A small orthopaedic workshop fits braces to order, one customer at a time. Some customers have paralysed legs but strong arms. They want to stand up, walk on level ground and sit down again without being lifted. They need a hip-powered walking brace that reaches from trunk to feet, with two forearm crutches that report how the weight shifts.

One thigh must go back as the other comes forward, and a power failure must not let the wearer fold up. The brace is worn over clothing, daily, and meets sweat.

The first wearer measures 328 mm across the padded pelvis. The hip axis is 825 mm above the floor, hip to knee is 357 mm, knee to ankle 382 mm, and the shoe size is 40. Later wearers will differ.

The workshop machines and bends metal in small lots. It cannot pay for moulds, and its tumbler takes nothing longer than 350 mm.

| Target | Value |
|---|---|
| Volume | 20 a year |
| Wearer | up to 80 kg |
| Torque and speed at each hip | 28 N m rated, 40 N m peak, 120°/s |
| Hip swing in walking | at least 40° |
| Moment to bear at each knee; at each ankle | 100 N m; 120 N m |
| Sitting | hip and knee bend at least 90° |
| Width over the hips | at most 580 mm |
| Mass with crutches | at most 14 kg |
| Walking on one charge | at least 1.5 h |
| Thigh correction at the fitting | at least 5 mm |
| Crutch grip height, along the shaft | 750 to 870 mm |
| Moving parts to the control housing | at least 25 mm (ISO 13854, fingers) |
| Parts and labour | at most €12,000 |

The designer's answer:

### What one step asks of the brace

I take the swinging leg as 13 kg at the knee. Held 26° forward, it needs 13 × 9.81 × 0.357 × sin 26° = 20 N m. Reaching 120°/s in 0.2 s adds 13 × 0.357² × 10.5 = 17 N m. The sum, 37 N m, leaves only 3 below the 40 N m peak, on an assumed mass and time: a real step is to be measured.

In single stance, 785 N acts about 70 mm inboard of the hip bearing and tilts it with 55 N m. The two drives push opposite ways, so the pelvic frame is also twisted by 40 N m.

### Tying the thighs within 580 mm

| Choice | Option | At the brief's limits | Result |
|---|---|---|---|
| Tie | Sheathed cables | 180° of bend at a friction of 0.1 loses 27% of the pull | loses |
| | Rear rocker, two rods | pushes and pulls on ball joints | chosen |
| Power | One drive at the rocker | 28 N m at each hip needs about 155 N m there in mid-stride | loses |
| | One drive at each hip | 28 N m each | chosen |
| Drive | Inline planetary, about 130 mm long | 2 × (183 + 20 + 130) = 666 mm wide | loses |
| | Flat motor, strain wave gear | 521 mm wide | chosen |

The rocker also keeps both hips from flexing together. With the knees locked, the wearer does not fold when power fails, so the hips need no brake.

### Rocker, rods and finger room

The crank radius is 73 mm and the rocker's arm 204 mm. The hips swing 21.2° forward and 25.5° back while the rocker tilts only about 8° each way.

At the rear end of the swing the rod's lever shrinks to 46.7 mm. There 40 N m gives 40 / 0.0467 = about 860 N, and 860 × 0.204 = 175 N m bends the rocker at its pivot. The rod ends sit 56 mm ahead of its web, so they twist it too. The web therefore thickens from 6 to 10 mm at the pivot. I estimate 195 MPa there, in 6061-T6 that yields near 276; this is to be tested. Stride after stride the alloy bears only about 97 MPa, so a long life is missed: the section must grow, at the pivot and wherever else a fatigue sum asks for it, at some cost in mass but none in finger room. That sum is still to be worked out.

A bronze bush carries the pivot's radial load, and two needle thrust bearings carry the pitching moment. Right- and left-hand threads in each rod level the rocker. The control case arches over it, with 25 mm behind its flanges.

### From motor to crank

- **Speed:** 120°/s is 20 rpm, or 2,000 rpm at the motor through 100:1.
- **Torque:** 0.45 N m × 100 × 0.65 = 29 N m steady. The 40 N m peak needs 0.62 N m of the motor's 1.2. The reducer is rated 28 N m, with 57 peak.
- **Bearing:** one 30 × 55 × 10 crossed roller bearing takes 176 N m of tilt against 60, with the rod's 5.
- **Joint:** three pins on a 23 mm circle carry 40 / (3 × 0.0115) = 1.16 kN each from flexspline to hub. They are spring pins, which give to the scatter of the bought holes.

The housing reaches over crank and thigh by a bridge to the hip plate. The bridge is also the crank's hard stop.

### A frame that resists twist

A 7.94 mm band of 7075 joins both hip plates, the rocker's anchor and the back supports, metal on metal. I estimate 3.5° of twist at 40 N m. Twist goes with the cube of thickness, so 6.35 mm would give 6.8°. Steel of equal stiffness would be 5.6 mm thick and weigh twice as much, which the mass limit argues against. The ABS shell spreads pressure and holds the belt.

### Sitting down by hand

A sprung ring ties each thigh to its crank. Pushed down 12.5 mm, it stays on a latch button and frees the thigh. Pushed off the button, it rises again, and a ramp on the crank's tongue lets it snap home as the wearer stands up.

A sprung bolt locks each knee. At 100 N m it sees 100 / 0.0175 = 5.7 kN, or 105 MPa of shear over 8 × 6.8 mm. A grooved thumb sector draws it back once the wearer is seated.

The thigh bar is cut to the wearer. Two rows of holes at 6.75 mm pitch let the channel go down one hole at the fitting, or the bar go up one.

### From shin to sole

The shank shell is the only link between shank bar and ankle bar. Three spigots on the ankle bar fill bores in the shell. The lowest takes 2.8 kN at 120 N m, or 84 MPa of bearing. The bar itself sees about 345 MPa, so it is tempered 420 steel.

The ankle stops stand 13 mm from the pivot: 120 / 0.013 = 9.2 kN. They are hardened pins set by screws, and allow 5° of toe-up and no foot drop. Stirrup and sole plate are one piece, bent soft at an 18 mm inside radius (15% stretch) and then hardened.

### Pieces and processes

A mould for the control case might cost €10,000, or €500 a brace in the first year. The workshop cannot pay for moulds, so cases and covers are printed.

| Pieces | Material | Process and what it asks |
|---|---|---|
| Trunk shell | ABS | laser, bent hot; single curves only |
| Pelvic band | 7075-T6 | laser, rolled, then drilled; brushed, too long to tumble |
| Back plate; sacral plate | 6061-T6; 5052-H32 | laser, bent; open bends |
| Rocker | 6061-T6 | bent soft, aged, milled; edges chamfered on the mill |
| Cranks, thigh heads, channels, bars | 7075-T6 | milled; cutter radii in corners |
| Hubs, shafts, housings, end shields | 7075-T6 | turned; hubs and shafts from both ends in a collet, the end shield's spigot and seat in one chucking |
| Lock rings | 303 stainless | milled, broached; straight window |
| Knee heads and bodies, ankle bars and bodies | 420 stainless | milled from tempered bar |
| Stirrups, knee cheeks | 420 stainless | laser, then hardened; stirrups bent soft |
| Shank shells | 7075-T6 | laser, rolled, bored afterwards |
| Hip covers, pods; control case | ASA; PETG | printed |
| Pads; straps | foam; fabric | laser |
| Crutch tubes | 6061-T6 | sawn, drilled; 359 and 586 mm long, so deburred by hand |

Motors, reducers, bearings, rod ends, drivers, battery, shoes and crutch handles are bought.

### Leads and crutches

One lead runs from the control unit to each hip, where a driver sits under the cover. No lead runs down the legs. Each crutch has a 1 kN load cell, reports by radio, and has a thumb button that halts both hips. Its cell lead is coiled, so it stretches with the height setting.

### Building and service

Each hip is built outward from its hub, with the thigh head already on it. Hub and crank are reamed together, as are hip plates and band, and stay marked sets. The anchor, sacral plate and rocker go on the band first, then the back plate with the control unit, then the hips, rods and legs. Four lid screws give access to the battery.

### Check against the brief

The model below still lacks these changes: the bigger sections of rocker and leg bars, the ankle body's thicker web, anodising on bare 7075, a deeper tunnel in the case, and the filler and pads at the rocker. All of them must be in it before release.

| Target | Verdict |
|---|---|
| 20 a year | not shown: no piece needs a mould, but the hours for each brace are still to be summed |
| 80 kg wearer | hip bearing about 4.5 of 8.36 kN static, with weight, rod load and tilt together (785 + 860 + 2 × 60 / 0.042, where the rod adds 5 N m to the weight's 55); whole brace to be tested |
| Hip drives | not shown: at an assumed 65%, 28 N m at 2,000 rpm takes 0.43 × 209 = 90 W, all that the motor is rated for, so its heat under the cover must be worked out, or a bigger motor fitted. Wound for 24 V, the present motor would reach at most 120 × 22.2 / 24 = 111°/s on the battery's 22.2 V. It is wound for 18 V, draws 6 × 24 / 18 = 8 A, and has its 18 V even at 3 V in each of the six cells; speed under load and the rocker at 40 N m to be tested |
| Power failure | rocker and knee locks hold the wearer without power, but missed in the long run until rocker and leg bars have their bigger sections; then to be tested |
| Hip swing | met, 46.7° |
| Knee 100 N m | missed for long life: bolt 105 MPa, but bars about 250. From zero to that at each step, 125 / 159 + 125 / 572 = 1.0 leaves 7075-T6 no fatigue margin, so thigh and shank bars must be thicker; fatigue then to be tested |
| Ankle 120 N m | missed: the ankle body's thin web has a slim fatigue margin, and a break means a fall, so it must be thickened, which makes the ankle bulkier. By how much is to be worked out with a fatigue sum; then to be tested |
| Sitting | met, hip 123°, knee 110°; rising and sitting on the arms alone to be tested |
| Width | met, 521 mm over the motor caps |
| Mass | budget 10.7 kg; the pieces sum to an estimated 12.3 kg, which leaves 1.7 kg for the changes; to be weighed |
| Walking time | 22.2 × 5.4 = 120 Wh at about 50 W gives 2.4 h; to be tested |
| Thigh correction | met, 6.75 mm longer or shorter. A bar that reached up to the thigh head would have to be cut again for a shorter thigh, so it ends 7.75 mm below the head. Across the gap, at most 14.5 mm, the channel alone bears 100 N m: 100 / 1.53 = 65 MPa, against about 250 in the bar |
| Grip height | met, 722 to 897 mm |
| 25 mm to the housing | missed: 25 mm to the printed walls, with nothing over for tolerance, so the tunnel must be deeper; but only 8 mm at the foot of the back plate, which closes the housing. The hip leads leave through rubber grommets with a cable tie behind each. Their one flange is glued to the wall's inside, so they end flush outside, where cable glands would leave 23.5 mm. For the foot, the buyer is asked whether the filler named below will do |
| Sweat | missed: cranks, thigh heads, hip plates and leg bars are bare 7075 beside steel, and must be anodised |
| Later wearers | thigh bars are cut to length; band and shells must be redrawn for each |
| Cost | not costed; printed covers, laser blanks and bought drive parts serve it, but parts and hours must be priced |

Other weak spots stay open. The reducer has no margin over its rated 28 N m: its life in daily walking must be worked out, or a larger size chosen. The shank shell's inner wing gives an estimated 15 mm under the knee strap, and must be thicker unless a fitting shows the knee well held. The rocker also passes 10 mm behind the band, where a finger or clothing could enter. That I do not accept: a filler on the band and the back plate's foot, with a pad on each end of the rocker level with the nuts there, must leave no room for a finger along the rocker's sweep. The filler's shape, round the anchor and along the band's bends, is to be worked out; its running clearance under load, and whether clothing still catches there, are to be tested.

design.py (build123d, millimetres) builds the pieces and their assembly, and ends with product, the parts list, where each made piece names the folder of its shop programs. Its other words: bodies: what moves as one, the first standing still; joins: how the copies of a body hold; joints: a tree, each at 0 in the pose drawn; stops: copies that meet at the end of a range; loops: pins that close a linkage; couples: gears, screws, belts and cables; followers: pushed along until they touch; springs: their two ends; cables: drawn only; order: each copy with the way it comes from, and how far; show: about six seconds of the product at work; yearly: how many are made in a year; spec: the ratings, loads, sizes and flows of such a product; drives: what moves each axis; tools: tool points with their payload; balances: it walks, flies, swims or balances; unit: two parts of one bought reducer or screw; tolerances: datums, sizes and fits that matter, by piece. Part 1 of 5:

FILE: design.py
"""Hip-powered reciprocating gait orthosis with two instrumented forearm crutches.

The wearer faces -x; the left side is -y. Pieces of one side are drawn for the left, with
x to the rear, y up and z outward from the hip plate's seat; the right side mirrors them.
"""
import math
from typing import NamedTuple

from build123d import *


# ---------------------------------------------------------------- skeleton
HIP_HEIGHT = 825
HIP_SEAT = 183  # midline to the face that each hip plate sits on
THIGH_LEAN = 4.5  # forward of upright
THIGH_LENGTH = 357
KNEE_OFFSET = 17  # the knee's pivot lies behind the thigh bar
KNEE_BEND = 14.5  # between thigh bar and shank bar, locked
SHANK_OFFSET = 20
SHANK_LENGTH = 382
ANKLE_LEAN = 3  # ankle bar against shank bar
TOE_OUT = 7
TRUNK_LEAN = 13  # the back of the shell, and the rocker's axis
HIP_EXTENSION, HIP_FLEXION = 25.5, 21.2
KNEE_FLEXION = 110
ANKLE_PLAY = 5  # toes up only: the rear stop is set to neutral, so that the foot cannot drop in swing

# ---------------------------------------------------------------- standard sizes
PITCH = {2: 0.4, 2.5: 0.45, 3: 0.5, 4: 0.7, 5: 0.8, 6: 1, 8: 1.25, 10: 1.5}
TAP_DRILL = {2: 1.6, 2.5: 2.05, 3: 2.5, 4: 3.3, 5: 4.2, 6: 5, 8: 6.8, 10: 8.5}
CLEARANCE = {2: 2.4, 2.5: 2.9, 3: 3.4, 4: 4.5, 5: 5.5, 6: 6.6, 10: 10.5}
CAP_HEAD = {2: (3.8, 1.5), 2.5: (4.5, 2), 6: (10, 5)}  # ISO 4762: head, key
BUTTON_HEAD = {2.5: (4.7, 1.4, 1.5), 3: (5.7, 1.65, 2), 4: (7.6, 2.2, 2.5), 5: (9.5, 2.75, 3), 8: (14, 4.4, 5), 10: (17.5, 5.5, 6)}  # ISO 7380: head, height, key
FLAT_KEY = {2.5: 1.5, 3: 2, 4: 2.5, 5: 3, 6: 4}  # ISO 10642
FLAT_HEAD = 2.24  # ISO 10642: head over thread
PAN_HEAD, PAN_SLOT = (16, 2.7), (1.2, 1.3)  # DIN 921 M5: head and height; the slot's width and depth
LEAD_IN, EDGE_BREAK = 0.4, 0.3
SLIP = 0.04  # a running or bonded fit, off the shaft
RUN = 0.1  # a journal in a pressed bush, or one that is anodised
PRESS = 0.07  # bushes and the pivot stud
DOWEL_PRESS = 0.02
REAM_STOCK, REAM_ROOM, DRILL_POINT = 0.2, 0.6, 118
BEARING_SEAT, BEARING_PRESS = 0.02, 0.005  # outer rings slide into their seats; shafts are k5
TOOL_CORNER = 3.3  # inside corners of milled outlines
FINE_CORNER = 1.7
BAR_WIDTH, BAR_THICK = 20, 6  # orthotic bar
BAR_SLOT = BAR_WIDTH + 0.1
RIVET_HOLE = 4.3
HEAD_WINDOW = 8.2  # in webbing, round the head of a rivet or an M4 screw
INSERT_HOLE, INSERT_LENGTH = 4, 6  # M3 heat-set insert
LARGE_WASHER, WASHER_THICK = (4.3, 12), 1  # ISO 7093 M4: hole, outside

# ---------------------------------------------------------------- trunk: u runs round the shell from the midline, h up its back
SHELL_THICK, BAND_THICK, LINER_THICK = 3, 7.94, 8  # the band carries the two drives' opposed torque across the back: 40 N m twists it 3.5 degrees, with 77 MPa
SHELL_BACK = 151  # hip axis to the outside of the back
BAND_BACK = SHELL_BACK + BAND_THICK
SHELL_FLAT = 72  # half of the flat in the middle of the back
SHELL_RADIUS = HIP_SEAT - BAND_THICK - SHELL_FLAT
LOBE_RADIUS = 64
SHELL_TOP = [(0, 185), (62, 179), (107, 167), (161, 151), (196, 139), (208, 140), (222, 148), (240, 149), (264, 145)]
SHELL_FRONT = [(272, 141), (277, 133)]
SHELL_BOTTOM = [(0, 20), (62, 26), (116, 39), (156, 38), (192, 24), (209, 5), (221, -19)]
LOBE_FROM, LOBE_TO = 215, 58  # where the outline meets the lobe, degrees
BAND_TOP = [(0, 140), (46, 127), (100, 112), (170, 100), (230, 85)]
BAND_BOTTOM = [(0, 62), (60, 61), (130, 65), (190, 54), (226, 28)]
BAND_END = [(3, 74), (-10, 63), (-16, 38), (-35, 18), (-36, -11), (0, -26), (34, -13)]  # round the hip plate, in the hip's frame
BAND_EAR, BAND_BLEND = 20, 12  # width of the ears that back plate and sacral plate are screwed to, and the radius at their roots
ENCODER_WINDOW = 38
LEAD_SLOT, LEAD_SLOT_END = 4, (19, 50)  # the hip encoder's lead runs in the band
BACK_SCREWS = [(k * 46, h) for h in (140, 170) for k in (-1, 1)]
SACRAL_SCREWS = [(-33, 34), (33, 34)]
SHELL_SCREWS, SHELL_HIP_SCREWS = [(-46, 155), (46, 155)], [(-21, 21)]  # they hold only the shell
SHELL_HOLES = [(-64, 168), (64, 168), *SACRAL_SCREWS]
SCREW_WINDOW = 11  # in the shell, round each M5 head, which bears on the band

BACK_THICK, BACK_PAD_THICK = 2.66, 20
BACK_BEND_AT, BACK_FOOT = 187, [(86, 157), (60, 130), (32, 130), (14, 149)]  # h of the bend; half of the foot below it, which straddles the rocker's anchor
BACK_HALF, BACK_HEIGHT = 88, 136
BACK_WING = (45, 40, 12)  # angle, radius, straight
BACK_WINDOW = (110, 30)
SACRAL_THICK, SACRAL_PAD_THICK = 4.76, 15
SACRAL_BEND_AT, SACRAL_FOOT, SACRAL_BEND, SACRAL_RADIUS = 12, 46, 26, 6.5
SACRAL_HALF, SACRAL_HEIGHT, SACRAL_TAB_HALF = 52, 64, 48
SACRAL_WING = (35, 70, 14)
SACRAL_WINDOW, SACRAL_NOTCH, SACRAL_NOTCH_CORNER = (96, 32), (44, 14), 6  # the notch ends above its two screws, so the tab's whole width carries the pad

WEBBING_WIDTH, WEBBING_THICK = 38, 2
BELT_HEIGHT = 104
BELT_BEND_AT, BELT_RADIUS = -48, 100
BELT_LOOP, BELT_TAIL = 2.5, 130  # round the ladder lock's bar, and the free tail that each half is pulled tight by
CLAMP_AT, CLAMP_SIZE, CLAMP_THICK, CLAMP_PITCH = -19, (13, WEBBING_WIDTH), 4.76, 22
HEM_SLANT, HEM_LENGTH = 45, 16  # a turned-back end comes down on its strap, and is box-stitched there
BELLY_PAD = (72, 10, 40, 12)  # height, thickness, wrap in degrees, drop below the belt
BUCKLE = (43.5, 8.5, 41, 22)  # 38 mm side-release buckle: width, thickness, socket, plug
BUCKLE_BAR, LADDER_LOCK = 4, 13  # each half has a second bar that far out, which nips the tail

# ---------------------------------------------------------------- rocker and rods
PIVOT_HEIGHT = 95  # h
ANCHOR_THICK = 6.35
ANCHOR_SCREWS = [(0, 36), (-46, -25), (46, -25)]
ANCHOR_WINDOWS, ANCHOR_WINDOW_D = [(-29, -13), (29, -13)], 20
PIVOT_D, PIVOT_HEAD, PIVOT_HEAD_THICK = 20, 28, 2
THRUST_OD, THRUST_CAGE, THRUST_WASHER = 35, 2, 1  # AXK 2035 and AS 2035
THRUST_STACK = THRUST_CAGE + 2 * THRUST_WASHER
PIVOT_BUSH_OD = 24
PIVOT_CAP_D, PIVOT_CAP_THICK = 36, 4
ROCKER_HEIGHT, ROCKER_WEB, ROCKER_DEPTH, ROCKER_FLANGE = 52, 6, 19.05, 4
ROCKER_HUB, ROCKER_TAPER = 10, (18, 60)  # the web at the pivot, and from where to where it thins
ROCKER_FLAT, ROCKER_RADIUS, ROCKER_BEND, ROCKER_END = 122, 49, 65, 48
ROCKER_NOSE = 17
ROCKER_HOLES, ROCKER_HOLE_D = (69, 93, 117), 8
ROCKER_FACE = BAND_BACK + ANCHOR_THICK + THRUST_STACK  # hip axis to the web
PIVOT_SHIM = (10.1, 16, 0.3)  # DIN 988, picked from 0.1 to 0.5 so that the thrust bearings have no play
PIVOT_STACK = ANCHOR_THICK + 2 * THRUST_STACK + ROCKER_HUB
PIVOT_LENGTH = PIVOT_STACK - PIVOT_SHIM[2]
BRACKET_HEIGHT, BRACKET_SCREW_AT, BRACKET_DOWEL_AT, BRACKET_SEAT = 24, 8, 20, 10
BRACKET_COUNTERBORE, BRACKET_DOWEL_DEPTH = 11, 7
BALL_REACH = 113  # hip axis to the upper rod ends, along the rocker's axis
ROD_PLANE = 21
BALL_BOSS_D, BALL_BOSS = 11, 2.5
EYE_D, EYE_WIDTH, BALL_D, BALL_WIDTH, STUD_END, STUD_THREAD = 24, 9, 15.88, 12, 42, 25  # M8 rod end, ISO 12240-4 K
JAM_NUT_AT, JAM_NUT_THICK = 22, 4
BARREL_D, BARREL_FLATS, BARREL_FLAT_LENGTH = 14, 12, 14

# ---------------------------------------------------------------- hip
PLATE_THICK, PLATE_RADIUS, PLATE_BOTTOM = 6.35, 41, -18
STRAP_WIDTH, STRAP_TOP = 21, 79
PLATE_SCREWS = [(0, 64.5), (0, 48.5), (-29, -6), (29, -6)]
PLATE_DOWELS, PLATE_DOWEL_D, PLATE_DOWEL_LENGTH = [(-30, 9), (30, 9)], 5, 12
CRANK_Z, CRANK_THICK, CRANK_RADIUS, CRANK_SPREAD = 7, 6, 73, 106
CRANK_TOP = CRANK_Z + CRANK_THICK
CRANK_HOLES, CRANK_HOLE_D = (49, 60), 7
CRANK_LOBE = (41, 38, 5.5)  # distance, degrees behind the thigh, radius
CRANK_PILOT, CRANK_PCD, CRANK_SCREWS, CRANK_DOWEL_PCD = 14.5, 25, 6, 29
CRANK_HEAD_RADIUS, HEAD_RADIUS, HEAD_FLOAT = 25, 27, 0.05
HEAD_Z, HEAD_THICK = CRANK_TOP + HEAD_FLOAT, 6.35
HEAD_TOP = HEAD_Z + HEAD_THICK
JOURNAL_D, THIGH_BUSH_OD = 36, 39
NECK_WIDTH, NECK_LENGTH, GREASE_PLUG_AT = 22, 58, 48
BUTT_AT, BUTT_SLANT = 59.5, 35  # the crank's tongue ends in a ramp, which meets the thigh head and cams the rising ring aside
LOCK_Z, INNER_TAPER, OUTER_TAPER, HEAD_END = 4.5, (92, 96.5), (89, 104), 160  # the thigh head's inner face under the ring, and where its faces run out to the bar's
RING_SIZE, RING_HEIGHT, RING_CHAMFER = (29, 21.5), 17, 1.2
RING_PLAY, RING_LEAD = (0.2, 0.5), 1.2  # fore and aft, and across; the lead-in gathers the crank's tongue
RING_GROOVE = (3.5, 3, 0.8)  # from the top, width, depth
RING_TRAVEL, RING_STOP_AT, RING_STOP_THREAD = 12.5, 6.5, 7  # the tongue is free after 7; the stop screw stands so far behind the spring
RING_PIN_AT, RING_SEAT_AT, RING_SEAT_D = 3.5, 13.5, 4  # from its top: the M3 pin that the spring lifts it by, and the latch button's seat
RING_SLOT, RING_SLOT_NECK, RING_SLOT_LIP, RING_SLOT_END = (6, 4.2), 3.3, 0.8, 87.5  # the spring's T-slot
RING_SPRING_D, RING_SPRING_WIRE, RING_SPRING_FREE, RING_SPRING_COILS = 4, 0.45, 36, 22  # 3.4 to 7.9 N, under a ring of 0.4 N
LATCH_D, LATCH_NOSE, LATCH_TRAVEL = 8, (4.7, 1.1, 1.25), 1.5  # its nose: root, tip, height; the flank is flat enough for the ring to ride over it dry
LATCH_AT = NECK_LENGTH + RING_TRAVEL + RING_SEAT_AT
LATCH_LENGTH, LATCH_WAIST, LATCH_FOOT, LATCH_BORE, LATCH_KEEPER = 7.2, 6.4, 1.2, (4.2, 5.7), 2.5
LATCH_SPRING_D, LATCH_SPRING_WIRE, LATCH_SPRING_FREE, LATCH_SPRING_COILS = 4, 0.6, 9, 5  # 10 N in the seat, which holds the ring open against its spring

MAIN_BEARING, ROLLER_CIRCLE, ROLLER = (30, 55, 10), 42.1, 3.8  # crossed rollers, sealed: bore, outside, width; 176 N m of tilt
MAIN_Z, MAIN_SHIM, BEARING_NIP = 21.5, 0.2, 0.02  # a shim on each ring is picked to the measured width, so that the clamp nips it by 0.02 to 0.04
MAIN_TOP = MAIN_Z + MAIN_BEARING[2] + MAIN_SHIM - BEARING_NIP
INNER_ABUTMENT, OUTER_ABUTMENT, INNER_CLAMP_THICK, OUTER_CLAMP_D = 37, 48, 1.52, 68
NOSE_BEARING = (6, 13, 5, 8.2)  # 686: bore, outside, width, inner ring
TAIL_BEARING = (8, 16, 5, 10.6)  # 688
NOSE_SPRING = (10, 12.6, 0.2, 0.8)  # wave washer: bore, outside, sheet, working height
HOUSING_D, HOUSING_Z, HOUSING_TOP = 80, 20, 44
BRIDGE_INNER, BRIDGE_CIRCLE, BRIDGE_SCREW_SPREAD, CRANK_STOP = 28, 34, 21, 40
BRIDGE_DOWEL_D, BRIDGE_DOWEL_LENGTH = 8, 6  # hollow, round the two outer screws
HUB_LIP, HUB_START, PLATE_BORE = 42, 1.35, 16
HUB_DOWELS, HUB_DOWEL_D, HUB_DOWEL_LENGTH, HUB_DOWEL_DEPTH = 3, 4, 10, 5.5  # at each end of the hub
SPRING_PIN_WALL, SPRING_PIN_TAPER, SPRING_PIN_SLOT = 0.8, 0.75, 0.5  # ISO 8752, as fitted
FLEX_Z = MAIN_TOP + INNER_CLAMP_THICK
SPLINE_D, SPLINE_WIDTH, SPLINE_PCD, SPLINE_SCREWS = 70, 6, 62, 12  # short-cup strain wave set, size 20
GEAR_LENGTH, GEAR_PITCH_D, GEAR_RATIO = 14, 50.8, 100
FLEX_BOSS, FLEX_BOSS_THICK, FLEX_BORE, FLEX_PCD, FLEX_SCREWS = 32, 3, 16, 23, 6
WAVE_WIDTH, WAVE_BORE, WAVE_PCD, WAVE_SCREWS = 5.2, 12, 22, 4
SPLINE_TOP = FLEX_Z + GEAR_LENGTH
SPLINE_Z = SPLINE_TOP - SPLINE_WIDTH
WAVE_TOP = SPLINE_TOP - 0.5
CUP_ROOM = 53
SEAL_BORE, SEAL_CORD, SEAL_DEPTH = 54, 1, 0.8
MOTOR_D, MOTOR_WAIST, FLANGE_TOP, MOTOR_END = 68, 66, 50.7, 71
FLANGE_PCD, FLANGE_SCREWS = 75, 8
STATOR_D, STATOR_BORE, STATOR_Z, STATOR_STACK, END_TURNS, STATOR_RIM = 60, 43, 54, 10, 4.5, 1.8
ROTOR_D, ROTOR_BORE = 41.8, 33
LEAD_HOLE, LEAD_HOLE_Z, LEAD_SLEEVE = 4.5, 53, 3.5
SHIELD_Z, SHIELD_TOP, SHIELD_BOSS, SHIELD_RECESS, SHIELD_FLOOR = 65, 73, 41, 36, 70.8
SHIELD_PCD, SHIELD_SCREWS = 64, 8
ROTOR_END = 69.2
CRANK_THREAD, FLEX_THREAD, BRIDGE_THREAD, SPLINE_THREAD, FLANGE_THREAD, WAVE_THREAD, SHIELD_THREAD = 7.5, 8.6, 15, 5.5, 7, 6, 5  # depths of the blind threads
MAGNET_D, MAGNET_THICK = 6, 2.5
ENCODER_SIZE, ENCODER_THICK, ENCODER_PITCH = (32, 13), 1.6, 27
CAP_D, CAP_Z, CAP_CEILING, CAP_TOP, CAP_PCD, CAP_SCREWS = 71.5, 67.5, 75.5, 77.5, 48, 3
COVER_RADIUS, COVER_WALL, COVER_FACE, COVER_RING = 42.5, 2, 57.5, 60.5
COVER_CORNERS = [(-28, 72), (27, 102), (COVER_RADIUS, 102)]
COVER_SKIRT, COVER_SKIRT_FROM, COVER_RIM = 24, 54, 0.5
COVER_RECESS = ((12, 70), 50, 13, 38)  # middle, length, width, slant
COVER_SCREW_ANGLES = (0, 180, 270)
GROMMET_AT, GROMMET_HOLE = (30, 37), 10  # x and z on the cover's top
DRIVER_AT, DRIVER_SIZE, DRIVER_PITCH, DRIVER_Z = (13, 60), (46, 30), (40, 24), 45.5
DRIVER_PLUGS, PHASE_PLUG = (10, -10.5, 7), (12.6, 8)  # pitch, y and height of the three keyed sockets; y and height of the motor's
SERVICE_LOOP = ((10, 66), 17)  # middle and radius: with 100 mm to spare in each lead, the cover is plugged in beside the motor

# ---------------------------------------------------------------- thigh and knee
BAR_Z = 10
BAR_TOP = BAR_Z + BAR_THICK
CHANNEL_FROM, CHANNEL_TO, CHANNEL_WIDTH, CHANNEL_Z = 97, 225, 30, 4
ROW_PITCH, ROW_HOLES, UPPER_ROW, LOWER_ROW = 6.75, 8, 103, 170
UPPER_SCREWS = [UPPER_ROW + k * ROW_PITCH for k in range(1, ROW_HOLES, 2)]
LOWER_SCREWS = [LOWER_ROW + k * ROW_PITCH for k in range(1, ROW_HOLES, 2)]
THIGH_BAR_FROM = HEAD_END + 1 + ROW_PITCH  # leaves room for the bar to go up one hole
KNEE_Z, KNEE_GAP_Z, KNEE_CHEEK_Z, CHEEK_THICK = 5, 8.5, 15.5, 3.04
KNEE_TOP = KNEE_CHEEK_Z + CHEEK_THICK
KNEE_PLAY = 0.1
KNEE_RADIUS, TONGUE_RADIUS, STEM_WIDTH = 21, 20, 28
SOCKET_FROM, SOCKET_TO, SOCKET_SCREWS = 40, 78, (50, 67)
KNEE_SLOPE_FROM = 26
KNEE_POCKET, KNEE_POCKET_AT = (20, 12.5, 8), (-KNEE_OFFSET, 30.5)  # on its inner side
KNEE_BOSS, KNEE_BUSH_OD, KNEE_BUSH_LENGTH = 14, 16, 5
KNEE_FRONT = [(-26, KNEE_RADIUS), (-22, 1), (-32, -18)]
CHEEK_END, STEM_END, STEM_SOCKET, STEM_SCREWS = 46, 82, 47, (61, 69)
PIVOT_SCREW_HEAD, PIVOT_SCREW_SLOT, PIVOT_SCREW_LENGTH = (18, 2), (1.2, 1), 12  # M5
CHEEK_SCREWS = [(-17, -20), (2.5, -27)]
STOP_PIN_CIRCLE, STOP_PIN_AT, STOP_PIN_SEAT = 13.5, -48, 4.1  # the cheek carries the pin's other end
BOLT_SLANT, BOLT_WIDTH, BOLT_NOSE, BOLT_TAIL = 15, 8, 15, 42
LUG_REACH, LUG_TIP = 11, 2.5  # the lever bears on the lug 6.5 to 10 from the axis of a guide 22 long
SPRING_SEAT, SPRING_HOLE = 48, (5.1, 16)
SPRING_D, SPRING_WIRE, SPRING_FREE, SPRING_COILS = 4.8, 0.6, 36, 20  # 10.5 to 14.8 N
SPRING_FITTED = SPRING_SEAT - BOLT_TAIL + SPRING_HOLE[1]
LEVER_AT, LEVER_PIN, LEVER_HUB, LEVER_WIDTH = (-13.5, -35), 3, 6.4, 4  # beside the bolt, under the cheek
LEVER_TOE, LEVER_RIM, LEVER_SPAN = (7, -5), 11, (160, 270)  # length and direction of its toe, locked; radius and ends of the rim that the thumb rolls
LEVER_GRIP = (4, 20, 0.9)  # grooves in the rim: number, degrees apart, depth
LEVER_SWING = 57  # its toe stays 28 degrees short of centre, so that the bolt always shoots when it is let go
LUG_TOP = LEVER_TOE[0] * math.sin(math.radians(-LEVER_TOE[1])) + LEVER_WIDTH / 2 - LEVER_AT[1]

# ---------------------------------------------------------------- shank and foot
SHANK_BAR_END, SHANK_BAR_SCREW = 150, 134
CALF_THICK, CALF_PAD_THICK = 3.42, 6  # the knee strap's 350 N bends the inner wing with 220 MPa
CALF_BEND_AT, CALF_RADIUS, CALF_FLAT, CALF_FLAT_AT, CALF_TAPER = 33, 42.5, 24, -60, 4
CALF_TOP = [(-43, -40), (-32, -24), (-8, -21), (16, -25), (40, -55), (70, -95), (114, -113), (160, -98), (196, -64), (226, -44), (246, -48), (252, -66)]
CALF_INSIDE = [(244, -100), (208, -142), (168, -192), (132, -236)]
CALF_BOTTOM = [(100, -254), (70, -270), (52, -302), (30, -317), (8, -314), (-2, -300)]
CALF_FRONT = [(-16, -232), (-34, -160), (-43, -95)]
CALF_RIVET, CALF_RIVET_GRIP = (25, -48), 6.5  # it keeps the pad from peeling at its top, and its head sinks into it
STRAP_AT, STRAP_BEND_AT, STRAP_RADIUS, STRAP_FLAT, SHIN_PAD_THICK = 65, 42, 55, 12.4, 6  # square to the shank bar, from its line
STRAP_CLAMP, STRAP_CLAMP_FRONT = (30, WEBBING_WIDTH), 7
STRAP_INSIDE, TAPE_THICK, TAPE_ENDS = 14, 4, (4, 12)  # the straight to the loop; the closed hook-and-loop tape, and how far it runs past the bend
LOOP_SIZE, LOOP_THICK, LOOP_BAR, LOOP_SLOT, LOOP_RIVET_AT = (42, 50), 1.9, 5.5, (7, 40), 35
ANKLE_Z, ANKLE_WIDTH, ANKLE_TOP, ANKLE_RADIUS = -4, 35, 46, 12
ANKLE_SLOT_Z, ANKLE_SLOT, ANKLE_SLOT_TOP = 2, 6.6, 11
ANKLE_PIN_D, ANKLE_PIN_LENGTH, ANKLE_PIN_PLAY = 10, 12, 0.03  # it ends in a blind seat in the outer cheek
ANKLE_SOCKET, ANKLE_SCREWS = 11, (20, 37)
ANKLE_SOCKET_ROOT = 4  # between the socket's floor and its walls, and on the bar's edges that lie there
ANKLE_RUN_OUT, ANKLE_RUN_OUT_ANGLE = 52, 15  # above the socket the bar's round edges run out
STOP_SPREAD, STOP_SCREW, STOP_THREAD, STIRRUP_SHOULDER = 13, 12, 17, 7  # M6
ANKLE_STOP_PIN = (4.76, 25.4)  # 3/16 x 1 inch, which passes the M6 thread
ANKLE_BAR_TOP, ANKLE_BAR_SPREAD, ANKLE_BAR_SCREW = 117, 10, 83
ANKLE_SPIGOT_D, ANKLE_SPIGOT_HEIGHT = 12, 3.1  # round each screw, on the bar's inner face; it ends inside its bore, so that the head clamps the shell
PAN_SCREW_LENGTH, PAN_SEAT = 8, (17, 0.1)  # the spot face under each head runs into the shell's bend: across, deep
STIRRUP_THICK, STIRRUP_RADIUS, STIRRUP_WIDTH, STIRRUP_HEAD = 6.35, 18, 34, 10
STIRRUP_HEEL, STIRRUP_HEEL_RUN, STIRRUP_NECK = 15, 4, 18  # the rear edge at the bend, its straight run before it, and the front edge's corner under the eye
STIRRUP_BEND_REACH = 100  # the bend ends this far ahead of the ankle, and leaves the plate's toe flat
GUSSET_TOE, GUSSET_BLENDS = -78, (40, 20)  # where the front edge leaves the sole plate, and its radii there and at the neck
SOLE_PLATE = (-150, 24, 22)  # toe, heel and width
SOLE_SCREWS, SOLE_NUT_SEAT, SOLE_NUT_ROOM = [(-134, 0), (-24, 0), (12, 0)], 17, 14
INSOLE_NOTCH = (-68, 18, -31)  # front, rear and side of the room for the stirrup's upright
FOOT_MIDDLE = 44  # inboard of the hip plate's seat
SOLE_THICK, SHOE_WALL, INSOLE_THICK = 24, 4, 5
SHOE_RIVETS = [(-88, 44), (-66, 43), (-53, 68), (-4, 36), (36, 36)]  # x, z
HEEL_STRAP = (-38, 41, 17, 1.5)  # front, bottom, width, thickness
INSTEP_STRAPS, INSTEP_STRAP_WIDTH = [(-101, 57, 24), (-63, 79, 36)], 32  # x, z and slant of each one's end
SHOE_LOOP, SHOE_LOOP_WIRE, SHOE_TAB_THICK = (8, 3), 2, 1.2  # across, and how far it stands past its strap's edges
SHOE_PLAN = [(66, 0), (55, 33), (22, 53), (-20, 56), (-90, 57), (-150, 58), (-204, 41), (-230, 0)]

# ---------------------------------------------------------------- control unit; x to the rear and z up from the hip axis
CASE_WIDTH, CASE_WALL, CASE_SLOPE = 2 * BACK_HALF, 2.5, 22
CASE_REAR, CASE_BOTTOM, CASE_TOP = 200, 176, 312
ROCKER_SWING, FINGER_GAP, TUNNEL_CORNER = 8.1, 26, 10
TUNNEL_TOP = round(PIVOT_HEIGHT + ROCKER_HEIGHT / 2 + BACK_HALF * math.tan(math.radians(ROCKER_SWING)) + FINGER_GAP)
TUNNEL_REAR = ROCKER_FACE + ROCKER_DEPTH + FINGER_GAP - 1
LID_THICK, LID_HOLE = 2.4, 3.6  # ISO 273 coarse for M3, since lid and case are both printed
POST_D, POST_INSET = 10, 7.5
LUG_HEIGHTS = (232, 303)
CASE_GROMMET_AT = (189, 55)  # x and y, underneath; flat, to keep fingers' room to the rocker
STOP_BUTTON_AT, LAMP_AT = (143, 270), (161, 254)  # on the right wall, for the helper who walks behind
SWITCH_AT, CHARGE_AT = (188, 0), (188, -29)  # x and y, underneath, where their tags stand clear of the pack and rain stays out
JACK_PIN, JACK_MOUTH, JACK_DEEP, JACK_FLANGE, JACK_FLANGE_H = 2.45, 6.3, 10, 13.8, 2  # the charge socket, for a 5.5 x 2.5 barrel plug
JACK_NECK, JACK_FLATS, JACK_LEN, JACK_PANEL, JACK_NUT, JACK_NUT_H = 12, 11, 14, 2, 14, 4.3
JACK_TAGS, JACK_TAG = [(0, 0), (0, -4), (0, 4)], (2.2, 0.4, 4.5)  # pin, sleeve and switch
RADIO_AT, RADIO_SIZE = (129, 45), (22, 40, 20)
BATTERY_SIZE, BATTERY_PAD = (137, 48, 44), (76, 26, 8)  # the pad lies between the back plate's screws, and keeps the pack 3 off all metal
CRADLE_PLAY, CRADLE_RIBS, CRADLE_TOP = 0.5, (12, 42), 8  # a ribbed wall at each end of the pack
HOLD_DOWN_AT, HOLD_DOWN_SIZE, HOLD_DOWN_TOE = 15, (8, 28), 6  # two ribs of the lid hook over it
CONTROL_PLUGS = {"battery": (0, -23, 11), "hip": (34, -14, 13), "switch": (46, -12, 7), "stop": (34, -1, 7), "radio": (-57, 3, 7), "lamp": (47, -1, 7),
                 "socket": (-50, -9, 7), "charge": (-49, -17, 7)}  # x, y and height
HIP_LEAD = [((190, -95, 120), (0, -1, 0)), ((158, -185, 137), (-0.7, -0.7, 0.3)), ((95, -232, 154), (-1, -0.1, 0))]  # the loop round the rocker's end: points and headings
BOARD_SIZE, BOARD_PITCH, BOARD_AT, BOARD_THICK, BOARD_STAND = (128, 56), (120, 48), 278, 1.6, 8

# ---------------------------------------------------------------- crutch: z up the shaft from the tip
CRUTCH_TIPS = ((-348, -375), (-405, 345))
CRUTCH_LEANS = ((-6.5, 11.2), (3.3, 14.5))  # about x and y, as the wearer holds them
FERRULE_D, FERRULE_HEIGHT, FERRULE_FLOOR, FERRULE_SOLE = 43, 27, 11, 40
SPIGOT_D, COLLAR_D, COLLAR_TOP = 19, 38, 39
STEM_D, STEM_TOP, KEEPER_AT, KEEPER_HOLE = 34, 59, 54, 5
GUIDE_BUSH, GUIDE_AT = (19.15, 22.225, 9.525), (41.5, 92)  # bore, outside and length, for a 3/4 inch tube; where each stands
WIPER_BORE, WIPER = 18.5, (26, 2.5)  # it hugs the tube
CELL_D, CELL_HEIGHT, CELL_FLOOR, CELL_ROOM = 19, 10, 31, 19.5
SLEEVE_D, SLEEVE_TOP, SLEEVE_LIP = 38, 104, 1.5
LOWER_D, LOWER_WALL, UPPER_D, UPPER_WALL = 19.05, 1.5, 22.225, 1.4
LOWER_TOP, UPPER_FROM, UPPER_TOP = 400, 222, 808
BUTTON_AT, BUTTON_D, HEIGHT_HOLES, HEIGHT_HOLE_MOUTH = 370, 6, range(295, 471, 25), 7.1
HANDLE_FROM, GRIP_AT, GRIP_LENGTH, GRIP_D = 775, 822, 128, 31
FOREARM_LEAN, FOREARM_LENGTH, CUFF_RADIUS, CUFF_WALL = 14, 190, 40, 4
POD_FROM, POD_SIZE, POD_OFFSET, POD_LID = 692, (34, 47), 9.5, 2
LEAD_COIL = (6, 32, 9)  # radius, pitch and turns of the load cell's lead, which stretches with the crutch
POD_ROOM, POD_FLOOR = (29, 66), 13.5
POD_MIDDLE = (POD_FROM + HANDLE_FROM) / 2
POD_FACE = POD_OFFSET + POD_SIZE[1] / 2
POD_LID_PITCH, POD_LEAD_AT, POD_LEAD_HOLE, POD_SLEEVE = 74, 755, 7, 4.5
POD_BOARD, POD_BOARD_HOLES, POD_BOARD_AT = (26, 62), [(-9.5, 27.5), (9.5, -27.5)], 22
POD_CELL, POD_CELL_AT, POD_CELL_PADS = (20, 31.5, 6), -1, (4.5, -21.5)  # 602030 pouch cell
POD_SOCKET_AT, POD_SOCKET_WINDOW = -4, (13, 7)  # USB-C, for charging
THUMB_BUTTON, THUMB_HEAD, THUMB_KEY = (12, 18, 5), (14, 1.5), 9  # barrel, depth and tags; head; key: the wearer's stop, in each grip's nose
GRIP_BORE, POD_BUTTON_PADS = 6, (6, 28)  # for its lead

MIN = (Align.CENTER, Align.CENTER, Align.MIN)
MAX = (Align.CENTER, Align.CENTER, Align.MAX)


# ================================================================ helpers
def polar(radius, degrees):
    return radius * math.cos(math.radians(degrees)), radius * math.sin(math.radians(degrees))


def circle_of(pcd, count, start=0):
    return [polar(pcd / 2, start + 360 * k / count) for k in range(count)]


def grid_of(pitch, middle=(0, 0)):
    return [(middle[0] + i * pitch[0] / 2, middle[1] + j * pitch[1] / 2) for i in (-1, 1) for j in (-1, 1)]


def facing_up(points, z):
    return [Pos(x, y, z) for x, y in points]


def facing_down(points, z):
    return [Pos(x, y, z) * Rot(X=180) for x, y in points]


def carried(place, x, y, z=0):
    """Where a placing takes a point."""
    return (place * Pos(x, y, z)).position


def corners(profile):
    """(r, z) round a half section that is given as (diameter, z) or (diameter, z, chamfer)."""
    points, out = [Vector(p[0] / 2, p[1]) for p in profile], []
    for k, p in enumerate(profile):
        sides = (points[k - 1], points[(k + 1) % len(points)]) if len(p) > 2 else ()
        out += [points[k] + (q - points[k]).normalized() * p[2] for q in sides] or [points[k]]
    return [(p.X, p.Y) for p in out]


def half_section(profile):
    return Face(Wire.make_polygon([(r, 0, z) for r, z in corners(profile)]))


def ring_section(bore, outside, low, high, lead=0.0):
    edge = (lead,) if lead else ()
    return [(bore, low, *edge), (outside, low, *edge), (outside, high, *edge), (bore, high, *edge)]


def dowel_hole(d):
    """Reamed under size, so that an m6 pin stays in."""
    return d - DOWEL_PRESS


def bore(d, depth):
    """A hole downward from the present locations."""
    Cylinder(d / 2, depth, align=MAX, mode=Mode.SUBTRACT)


def tapped(d, depth):
    """A blind tapped hole: the thread, and three pitches of drilled hole under it."""
    bore(d, depth)
    bore(TAP_DRILL[d], depth + 3 * PITCH[d])


def reamed(d, depth, pointed=False):
    """A reamed seat, with the drilled step that the reamer needs under it; pointed: it ends in a twist drill's cone."""
    drill = round(d - REAM_STOCK, 1)
    bore(d, depth)
    bore(drill, depth + REAM_ROOM)
    if pointed:
        with Locations((0, 0, -depth - REAM_ROOM)):
            Cone(0, drill / 2, drill / 2 / math.tan(math.radians(DRILL_POINT / 2)), align=MAX, mode=Mode.SUBTRACT)


def countersink(d):
    Cone(0, FLAT_HEAD * d / 2, FLAT_HEAD * d / 2, align=MAX, mode=Mode.SUBTRACT)


def lead_in(d):
    Cone(d / 2, d / 2 + LEAD_IN, LEAD_IN, align=MAX, mode=Mode.SUBTRACT)


def near(shapes, *points):
    return [shapes.sort_by_distance(Vector(p))[0] for p in points]


def other_hand(piece):
    with BuildPart() as mirrored:
        add(piece)
        mirror(about=Plane.YZ, mode=Mode.REPLACE)
    return mirrored.part


class Bend(NamedTuple):
    """A bend that starts at (x, y) of the flat and is crossed along heading; a positive angle folds toward +z."""
    x: float
    y: float
    heading: float
    angle: float
    radius: float
    reach: float = 400

    def frame(self):
        return Pos(self.x, self.y) * Rot(Z=self.heading)

    def k(self, t):
        return 0.38 if self.radius <= t else 0.43 if self.radius <= 3 * t else 0.5

    def allowance(self, t):
        return math.radians(abs(self.angle)) * (self.radius + self.k(t) * t)

    def axis_height(self, t):
        return t + self.radius if self.angle > 0 else -self.radius

    def turned(self, t, share):
        """Where the cut across the sheet lies, that share of the way through the bend."""
        return self.frame() * Pos(Z=self.axis_height(t)) * Rot(Y=-self.angle * share) * Pos(Z=-self.axis_height(t))

    def beyond(self, start):
        return self.frame() * Face(Wire.make_polygon([(start, -self.reach), (600, -self.reach), (600, self.reach), (start, self.reach)]))


def folded(chain, t):
    """How a row of bends carries the flat that lies beyond the last."""
    place = Location()
    for bend in chain:
        place = place * bend.turned(t, 1) * Pos(X=-bend.allowance(t)) * bend.frame().inverse()
    return place


def bent_strip(blank, bend, t):
    """The part of a blank that lies in a bend, wrapped round it."""
    steps, length = max(8, round(bend.allowance(t) / 3)), bend.allowance(t)
    lines = [bend.frame() * Edge.make_line((length * k / steps, -bend.reach), (length * k / steps, bend.reach)) for k in range(steps + 1)]
    spans = [(bend.frame().inverse() * Compound((line & blank).edges())).bounding_box() for line in lines]
    cut = lambda share, low, high, more: bend.turned(t, share) * Wire.make_polygon([(0, low, -more), (0, high, -more), (0, high, t + more), (0, low, t + more)])
    low, high = min(s.min.Y for s in spans), max(s.max.Y for s in spans)
    axis = Axis((0, 0, bend.axis_height(t)), (0, -bend.angle, 0)).located(bend.frame())
    if all(s.size.Y > high - low - 0.001 for s in spans):
        return Solid.revolve(Face(cut(0, low, high, 0)), abs(bend.angle), axis)
    band = Solid.revolve(Face(cut(0, low - 5, high + 5, 0)), abs(bend.angle), axis)
    return (band & Solid.make_loft([cut(k / steps, s.min.Y, s.max.Y, 1) for k, s in enumerate(spans)])).solid()


def formed(blank, t, chains):
    """A flat blank, t thick, with rows of bends running outward from the face that stays flat."""
    slabs = lambda flat: [Solid.extrude(f, (0, 0, t)) for f in flat.faces()]
    blank = blank.face()
    solids = slabs(blank.cut(*[chain[0].beyond(0) for chain in chains]))
    for chain in chains:
        for k, bend in enumerate(chain):
            flat = blank & bend.beyond(bend.allowance(t))
            flat = flat.cut(chain[k + 1].beyond(0)) if k + 1 < len(chain) else flat
            solids += [folded(chain[:k], t) * bent_strip(blank, bend, t), *[folded(chain[:k + 1], t) * s for s in slabs(flat)]]
    return solids[0].fuse(*solids[1:], tol=1e-4)


def both_ways(at, angle, radius):
    return [[Bend(at, 0, 0, angle, radius)], [Bend(-at, 0, 180, angle, radius)]]


def turned_back(x, radius, straight):
    """Webbing that runs toward +x, turns back at x and, after a straight, comes down on itself: its bends, and where they end."""
    t, slant = WEBBING_THICK, math.radians(HEM_SLANT)
    ramp = (2 * radius - 0.1 - 3 * t * (1 - math.cos(slant))) / math.sin(slant)
    chain = []
    for angle, r, then in ((180, radius, straight), (HEM_SLANT, t, ramp), (-HEM_SLANT, t, 0)):
        chain.append(Bend(x, 0, 0, angle, r, WEBBING_WIDTH))
        x += chain[-1].allowance(t) + then
    return chain, x


def clamped_end(width, front):
    """A strap's end round a clamp whose holes lie on x = 0: its bends, where it ends, and its holes."""
    behind = width - front
    hem, end = turned_back(behind, CLAMP_THICK / 2, width)
    with BuildSketch() as holes:
        for x, d in ((0, CLEARANCE[4]), (2 * behind + hem[0].allowance(WEBBING_THICK), HEAD_WINDOW)):
            with Locations((x, 0)), GridLocations(0, CLAMP_PITCH, 1, 2):
                Circle(d / 2)
    return hem, end + HEM_LENGTH, holes.sketch


def lined(points, bends, t, closer):
    """Points of a flat, moved to the flat of a layer whose middle lies so much closer to the axes of its bends."""
    passed = lambda b, p: min(max(carried(b.frame().inverse(), *p).X / b.allowance(t), 0), 1)
    return [(p[0] - sum(math.copysign(1, b.x) * passed(b, p) * math.radians(abs(b.angle)) * closer for b in bends), p[1]) for p in points]


# ================================================================ frames of the left side, and of the back
HIP = Location(Plane((0, -HIP_SEAT, HIP_HEIGHT), x_dir=(1, 0, 0), z_dir=(0, -1, 0)))
THIGH = HIP * Rot(Z=-THIGH_LEAN)
KNEE = THIGH * Pos(KNEE_OFFSET, -THIGH_LENGTH)
STEM = Rot(Z=KNEE_BEND) * Pos(X=-SHANK_OFFSET)  # the shank bar's line, from the knee
BOLT = Rot(Z=-BOLT_SLANT)
LEVER = BOLT * Pos(LEVER_AT)
CALF = KNEE * Rot(Z=THIGH_LEAN)
ANKLE = KNEE * STEM * Pos(Y=-SHANK_LENGTH) * Rot(Z=ANKLE_LEAN)
ANKLE_TILT = KNEE_BEND - THIGH_LEAN + ANKLE_LEAN
FOOT = Pos(ANKLE.position.X, FOOT_MIDDLE - HIP_SEAT, 0)
SHOE = FOOT * Rot(Z=TOE_OUT)
ARM = Rot(Z=CRANK_SPREAD - 90)  # the crank's arm, from the thigh
UPRIGHT = Location(Plane((0, 0, HIP_HEIGHT), x_dir=(0, -1, 0), z_dir=(-1, 0, 0)))  # x to the left, y up, z toward the wearer
TRUNK = UPRIGHT * Rot(X=TRUNK_LEAN)
ANCHOR = TRUNK * Pos(0, PIVOT_HEIGHT, -BAND_BACK) * Rot(Y=180)
ROCKER = TRUNK * Pos(0, PIVOT_HEIGHT, -ROCKER_FACE)
ROCKER_TIP = Pos(ROCKER_FLAT, 0, ROCKER_RADIUS) * Rot(Y=-ROCKER_BEND) * Pos(Z=-ROCKER_RADIUS - ROCKER_WEB) * Rot(X=180)  # x along its end, z out of the web
UPPER_BALL = TRUNK * Pos(HIP_SEAT + ROD_PLANE, PIVOT_HEIGHT, -BALL_REACH) * Rot(Y=90)
LOWER_BALL = THIGH * ARM * Pos(CRANK_RADIUS, 0, ROD_PLANE)
ROD_LENGTH = (UPPER_BALL.position - LOWER_BALL.position).length
ROD = Location(Plane(LOWER_BALL.position, x_dir=(0, -1, 0), z_dir=UPPER_BALL.position - LOWER_BALL.position))
BARREL_LENGTH = round(ROD_LENGTH) - 2 * (JAM_NUT_AT + JAM_NUT_THICK)
BARREL = ROD * Pos(Z=(ROD_LENGTH - BARREL_LENGTH) / 2)


def across(place):
    """The same place on the right side, for a piece that is symmetric about its YZ plane or is of the other hand."""
    flip = lambda v: Vector(v.X, -v.Y, v.Z)
    plane = Plane(place)
    return Location(Plane(flip(plane.origin), x_dir=-flip(plane.x_dir), z_dir=flip(plane.z_dir)))


def pair(piece, frame, places=(Location(),)):
    """Copies for the left side, then for the right."""
    left = [frame * p for p in places]
    return [p * piece for p in left + [across(p) for p in left]]


# ================================================================ trunk
def trunk_bends(out, t):
    """For a layer whose outside stands so far out of the shell's."""
    return both_ways(SHELL_FLAT, 90, SHELL_RADIUS + out - t)


def on_trunk(points, out, t):
    return lined(points, trunk_bends(0, SHELL_THICK)[0], SHELL_THICK, (t - SHELL_THICK) / 2 - out)


def from_hip(points, out, t):
    """Points of the hip's frame, on a layer's flat."""
    back = (TRUNK * Pos(Z=-SHELL_BACK - out) * folded(trunk_bends(out, t)[0], t)).inverse() * HIP
    return [tuple(carried(back, *p))[:2] for p in points]


def from_pivot(points):
    return [(x, PIVOT_HEIGHT + y) for x, y in points]


CLAMP_RIVETS = [(CLAMP_AT, BELT_HEIGHT + k * CLAMP_PITCH / 2) for k in (-1, 1)]

def trunk_outline(out, t):
    """Half of the shell or its liner."""
    hip, = from_hip([(0, 0)], out, t)
    lobe = [Vector(hip) + Vector(polar(LOBE_RADIUS, a)) for a in (LOBE_FROM, 300, LOBE_TO)]
    top, front, bottom = (on_trunk(p, out, t) for p in (SHELL_TOP, SHELL_FRONT, SHELL_BOTTOM))
    with BuildSketch() as half:
        with BuildLine():
            Spline(*top, *front, tangents=((1, 0), lobe[2] - Vector(front[-1])))
            Line(front[-1], lobe[2])
            ThreePointArc(*lobe)
            Spline(*bottom, lobe[0], tangents=((1, 0), polar(1, LOBE_FROM + 90)))
            Line(top[0], bottom[0])
        make_face()
    return half.sketch


def trunk_shell_flat():
    with BuildSketch() as blank:
        add(trunk_outline(0, SHELL_THICK))
        for points, d in ((PLATE_SCREWS, SCREW_WINDOW), (SHELL_HIP_SCREWS, CLEARANCE[4]), (CLAMP_RIVETS, RIVET_HOLE)):
            with Locations(from_hip(points, 0, SHELL_THICK)):
                Circle(d / 2, mode=Mode.SUBTRACT)
        mirror(about=Plane.YZ)
        for points, d in ((from_pivot(ANCHOR_SCREWS), SCREW_WINDOW), (SHELL_SCREWS + SHELL_HOLES, CLEARANCE[4])):
            with Locations(points):
                Circle(d / 2, mode=Mode.SUBTRACT)
    return blank.sketch, SHELL_THICK, trunk_bends(0, SHELL_THICK)


def make_trunk_shell():
    with BuildPart() as shell:
        add(formed(*trunk_shell_flat()))
    return shell.part


def trunk_liner_flat():
    with BuildSketch() as blank:
        add(trunk_outline(-SHELL_THICK, LINER_THICK))
        mirror(about=Plane.YZ)
    return blank.sketch, LINER_THICK, trunk_bends(-SHELL_THICK, LINER_THICK)


def make_trunk_liner():
    with BuildPart() as liner:
        add(formed(*trunk_liner_flat()))
    return liner.part


BAND = TRUNK * Pos(Z=-BAND_BACK)


def pelvic_band_flat():
    layer = (BAND_THICK, BAND_THICK)
    hip, slot_end = (Vector(p) for p in from_hip([(0, 0), LEAD_SLOT_END], *layer))
    top, bottom = on_trunk(BAND_TOP, *layer), on_trunk(BAND_BOTTOM, *layer)
    ears = (BACK_SCREWS[-1], SACRAL_SCREWS[-1])
    with BuildSketch() as blank:
        with BuildLine():
            Spline(*top, *from_hip(BAND_END, *layer), *bottom[::-1], tangents=((1, 0), (-1, 0)))
            Line(top[0], bottom[0])
        make_face()
        for u, h in ears:
            SlotCenterPoint((u, (h + PIVOT_HEIGHT) / 2), (u, h), BAND_EAR)
        fillet([v for v in blank.vertices() if 0 < v.X < SHELL_FLAT and SACRAL_SCREWS[-1][1] + 1 < v.Y < BACK_SCREWS[-1][1] - 1], BAND_BLEND)
        with Locations(hip):
            Circle(ENCODER_WINDOW / 2, mode=Mode.SUBTRACT)
        SlotCenterPoint((hip + slot_end) / 2, slot_end, LEAD_SLOT, mode=Mode.SUBTRACT)
        mirror(about=Plane.YZ)
        with Locations((0, PIVOT_HEIGHT)):
            Circle(PIVOT_HEAD / 2 + 1, mode=Mode.SUBTRACT)
    return blank.sketch, BAND_THICK, trunk_bends(*layer)


def band_holes(back=(), hip=()):
    """Places on the band's outside, facing out: on its back, and at both hips."""
    at_hips = [HIP * Pos(p) for p in hip]
    return facing_down(back, 0) + [BAND.inverse() * p for p in at_hips + [across(p) for p in at_hips]]


BAND_CLEARANCE = band_holes(from_pivot(ANCHOR_SCREWS), PLATE_SCREWS)
BAND_DOWELS = band_holes(hip=PLATE_DOWELS)
BAND_THREADS = {4: band_holes(BACK_SCREWS + SHELL_SCREWS, SHELL_HIP_SCREWS), 5: band_holes(SACRAL_SCREWS)}


def make_pelvic_band():
    """The frame: hip plates, the rocker's anchor, back plate and sacral plate are all screwed to it, metal on metal."""
    with BuildPart() as band:
        add(formed(*pelvic_band_flat()))
        borders = [e for f in band.faces().sort_by(SortBy.AREA)[-10:] for e in f.outer_wire().edges()]  # of its three flats and two bends, inside and outside
        chamfer([e for e in borders if borders.count(e) == 1], EDGE_BREAK)
        for places, d in ((BAND_CLEARANCE, CLEARANCE[5]), (BAND_DOWELS, PLATE_DOWEL_D), *[(places, d) for d, places in BAND_THREADS.items()]):
            with Locations(places):
                bore(d, BAND_THICK)
    return band.part


def winged_outline(half, height, wing, t):
    """A plate that stands on y = 0, with a rounded wing at each side."""
    angle, radius, straight = wing
    tip = half + Bend(0, 0, 0, angle, radius).allowance(t) + straight
    with BuildSketch() as outline:
        with BuildLine():
            Polyline((half, 0), (0, 0), (0, height), (half, height))
            Spline((half, height), (tip - straight, 0.86 * height), (tip, 0.5 * height), (tip - straight, 0.14 * height), (half, 0), tangents=((1, -0.1), (-1, -0.1)))
        make_face()
        mirror(about=Plane.YZ)
    return outline.sketch


def wing_pad_flat(half, height, wing, t):
    wing = (wing[0], wing[1] - t, wing[2])
    return winged_outline(half, height, wing, t), t, both_ways(half, *wing[:2])


BACK_BEND = Bend(0, 0, -90, -TRUNK_LEAN, 3 * BACK_THICK)
BACK_FOOT_AT = Pos(Y=-BACK_BEND.allowance(BACK_THICK) - BACK_BEND_AT)  # from (u, h) to the flat
BACK_FACE = BAND_BACK + BACK_THICK
BACK = TRUNK * Pos(Z=-BACK_FACE) * (folded([BACK_BEND], BACK_THICK) * BACK_FOOT_AT).inverse()
BACK_X, BACK_Z = BACK.position.X, BACK.position.Z - HIP_HEIGHT
LUGS = [(k * (BACK_HALF - POST_INSET), z - BACK_Z) for z in LUG_HEIGHTS for k in (-1, 1)]
BOARD_HOLES = grid_of(BOARD_PITCH)


def back_plate_flat():
    with BuildSketch() as blank:
        add(winged_outline(BACK_HALF, BACK_HEIGHT, BACK_WING, BACK_THICK))
        foot = [(BACK_HALF, 0), *[tuple(carried(BACK_FOOT_AT, *p))[:2] for p in BACK_FOOT]]
        Polygon(*[(k * x, y) for k in (-1, 1) for x, y in foot[::-k]], align=None)
        fillet([v for v in blank.vertices() if v.Y < -1], 8)
        with Locations([BACK_FOOT_AT * Pos(p) for p in BACK_SCREWS]):
            Circle(CLEARANCE[4] / 2, mode=Mode.SUBTRACT)
        with Locations(LUGS, [(x, y + BOARD_AT - BACK_Z) for x, y in BOARD_HOLES]):
            Circle(CLEARANCE[3] / 2, mode=Mode.SUBTRACT)
        with Locations((0, BACK_HEIGHT - BACK_WINDOW[1] / 2 - 10)):
            RectangleRounded(*BACK_WINDOW, 10, mode=Mode.SUBTRACT)
    return blank.sketch, BACK_THICK, [[BACK_BEND._replace(reach=BACK_HALF + 1)], *both_ways(BACK_HALF, *BACK_WING[:2])]


def make_back_plate():
    """Supports the back, and is the front wall of the control unit; two rows of screws hold it on the band's ears."""
    with BuildPart() as plate:
        add(formed(*back_plate_flat()))
    return plate.part


def back_pad_flat():
    return wing_pad_flat(BACK_HALF, BACK_HEIGHT, BACK_WING, BACK_PAD_THICK)


def make_back_pad():
    with BuildPart() as pad:
        add(formed(*back_pad_flat()))
    return pad.part


SACRAL_FOLD = Bend(0, SACRAL_HEIGHT + SACRAL_THICK, 90, SACRAL_BEND, SACRAL_RADIUS)
SACRAL_FOOT_AT = Pos(Y=SACRAL_FOLD.y + SACRAL_FOLD.allowance(SACRAL_THICK) - SACRAL_BEND_AT)
SACRAL_FACE = BAND_BACK + SACRAL_THICK
SACRAL = TRUNK * Pos(Z=-SACRAL_FACE) * (folded([SACRAL_FOLD], SACRAL_THICK) * SACRAL_FOOT_AT).inverse()


def sacral_plate_flat():
    with BuildSketch() as blank:
        add(winged_outline(SACRAL_HALF, SACRAL_HEIGHT, SACRAL_WING, SACRAL_THICK))
        with Locations((0, SACRAL_HEIGHT)):
            Rectangle(2 * SACRAL_TAB_HALF, SACRAL_THICK + SACRAL_FOLD.allowance(SACRAL_THICK) + SACRAL_FOOT, align=(Align.CENTER, Align.MIN))
        fillet(blank.vertices().group_by(Axis.Y)[-1], 12)
        with Locations(SACRAL_FOOT_AT * Pos(Y=SACRAL_BEND_AT + SACRAL_FOOT)):
            RectangleRounded(SACRAL_NOTCH[0], 2 * SACRAL_NOTCH[1], SACRAL_NOTCH_CORNER, mode=Mode.SUBTRACT)
        fillet(blank.vertices().group_by(Axis.Y)[-1].sort_by(Axis.X)[1:-1], SACRAL_NOTCH_CORNER)
        with Locations([SACRAL_FOOT_AT * Pos(p) for p in SACRAL_SCREWS]):
            Circle(CLEARANCE[5] / 2, mode=Mode.SUBTRACT)
        with Locations((0, 0.45 * SACRAL_HEIGHT)):
            RectangleRounded(*SACRAL_WINDOW, 10, mode=Mode.SUBTRACT)
    return blank.sketch, SACRAL_THICK, [[SACRAL_FOLD._replace(reach=SACRAL_TAB_HALF + 1)], *both_ways(SACRAL_HALF, *SACRAL_WING[:2])]


def make_sacral_plate():
    """Pushes the pelvis forward, below the shell; it is screwed to the band."""
    with BuildPart() as plate:
        add(formed(*sacral_plate_flat()))
    return plate.part


def sacral_pad_flat():
    return wing_pad_flat(SACRAL_HALF, SACRAL_HEIGHT, SACRAL_WING, SACRAL_PAD_THICK)


def make_sacral_pad():
    with BuildPart() as pad:
        add(formed(*sacral_pad_flat()))
    return pad.part


BELT = HIP * Pos(CLAMP_AT, BELT_HEIGHT, -BAND_THICK)  # its flat runs forward toward -x
BELT_FRONT_HALF = HIP_SEAT - BAND_THICK - BELT_RADIUS
BELLY = UPRIGHT * Pos(0, BELT_HEIGHT, BELT_RADIUS - BELT_BEND_AT)
BUCKLE_HALF = (BUCKLE[2] + BUCKLE[3]) / 2
BUCKLE_AT = BELLY * Pos(BUCKLE[2] - BUCKLE_HALF, 0, WEBBING_THICK + BELT_LOOP - BUCKLE[1] / 2)


def belt_flat():
    t, turn_at = WEBBING_THICK, BUCKLE_HALF - BUCKLE_BAR + 1
    round_waist = Bend(BELT_BEND_AT - CLAMP_AT, 0, 180, -90, BELT_RADIUS, WEBBING_WIDTH)
    lock, landed = turned_back(round_waist.allowance(t) - round_waist.x + BELT_FRONT_HALF - turn_at, BELT_LOOP, BUCKLE_BAR - 1)
    lock = [bend._replace(x=-bend.x, heading=180) for bend in lock]
    straight = BELT_FRONT_HALF - turn_at - (carried(folded(lock, t), -landed, 0).X - lock[0].x)
    tail_radius = BELT_RADIUS + t + 0.1
    tail = Bend(-landed - straight, 0, 180, round(math.degrees((BELT_TAIL - straight - 10) / tail_radius)), tail_radius, WEBBING_WIDTH)
    hem, sewn_end, holes = clamped_end(CLAMP_SIZE[0], CLAMP_SIZE[0] / 2)
    with BuildSketch() as blank:
        with Locations((sewn_end, 0)):
            Rectangle(sewn_end + landed + BELT_TAIL, WEBBING_WIDTH, align=(Align.MAX, Align.CENTER))
        add(holes, mode=Mode.SUBTRACT)
    return blank.sketch, t, [[round_waist, *lock, tail], hem]


def make_belt():
    """One half: sewn round a bar that is riveted to the shell, and threaded through the buckle's ladder lock."""
    with BuildPart() as belt:
        add(formed(*belt_flat()))
    return belt.part


def clamp_flat(size, front):
    """A bar that webbing is folded round; its holes lie so far behind its front edge."""
    with BuildSketch() as blank:
        with Locations((-front, 0)):
            RectangleRounded(*size, 2, align=(Align.MIN, Align.CENTER))
        with GridLocations(0, CLAMP_PITCH, 1, 2):
            Circle(CLEARANCE[4] / 2, mode=Mode.SUBTRACT)
    return blank.sketch, CLAMP_THICK, []


def belt_clamp_flat():
    return clamp_flat(CLAMP_SIZE, CLAMP_SIZE[0] / 2)


def make_belt_clamp():
    with BuildPart() as clamp:
        extrude(belt_clamp_flat()[0], CLAMP_THICK)
    return clamp.part


def belly_pad_flat():
    height, t, wrap, _ = BELLY_PAD
    chains = both_ways(BELT_FRONT_HALF, -wrap, BELT_RADIUS - t)
    with BuildSketch() as blank:
        RectangleRounded(2 * (BELT_FRONT_HALF + chains[0][0].allowance(t) + 2 * t), height, 1.8 * t)
    return blank.sketch, t, chains


def make_belly_pad():
    with BuildPart() as pad:
        add(formed(*belly_pad_flat()))
    return pad.part


# ================================================================ rocker and rods
def pivot_anchor_flat():
    with BuildSketch() as blank:
        Polygon((0, 53), (-19, 26), (-64, -22), (-52, -35), (52, -35), (64, -22), (19, 26), align=None)
        fillet(blank.vertices(), 9)
        with Locations(ANCHOR_WINDOWS):
            Circle(ANCHOR_WINDOW_D / 2, mode=Mode.SUBTRACT)
    return blank.sketch, ANCHOR_THICK, []


def make_pivot_anchor():
    with BuildPart() as anchor:
        extrude(pivot_anchor_flat()[0], ANCHOR_THICK, dir=(0, 0, 1))
        Hole(PIVOT_D / 2)
        with Locations(facing_down([(0, 0)], 0)):
            lead_in(PIVOT_D)
        with Locations(ANCHOR_SCREWS):
            Hole(5 / 2)
    return anchor.part


PIVOT_STUD = [(TAP_DRILL[10], -PIVOT_HEAD_THICK), (PIVOT_HEAD, -PIVOT_HEAD_THICK, LEAD_IN), (PIVOT_HEAD, 0), (PIVOT_D + PRESS, 0), (PIVOT_D + PRESS, ANCHOR_THICK - 0.5),
              (PIVOT_D - RUN, ANCHOR_THICK), (PIVOT_D - RUN, PIVOT_LENGTH, LEAD_IN), (TAP_DRILL[10], PIVOT_LENGTH)]
PIVOT_BUSH = ring_section(PIVOT_D, PIVOT_BUSH_OD + PRESS, 0, ROCKER_HUB - 0.2, LEAD_IN)
PIVOT_CAP = [(CLEARANCE[10], 0), (PIVOT_CAP_D, 0, LEAD_IN), (PIVOT_CAP_D, PIVOT_CAP_THICK, 1.5), (CLEARANCE[10], PIVOT_CAP_THICK)]
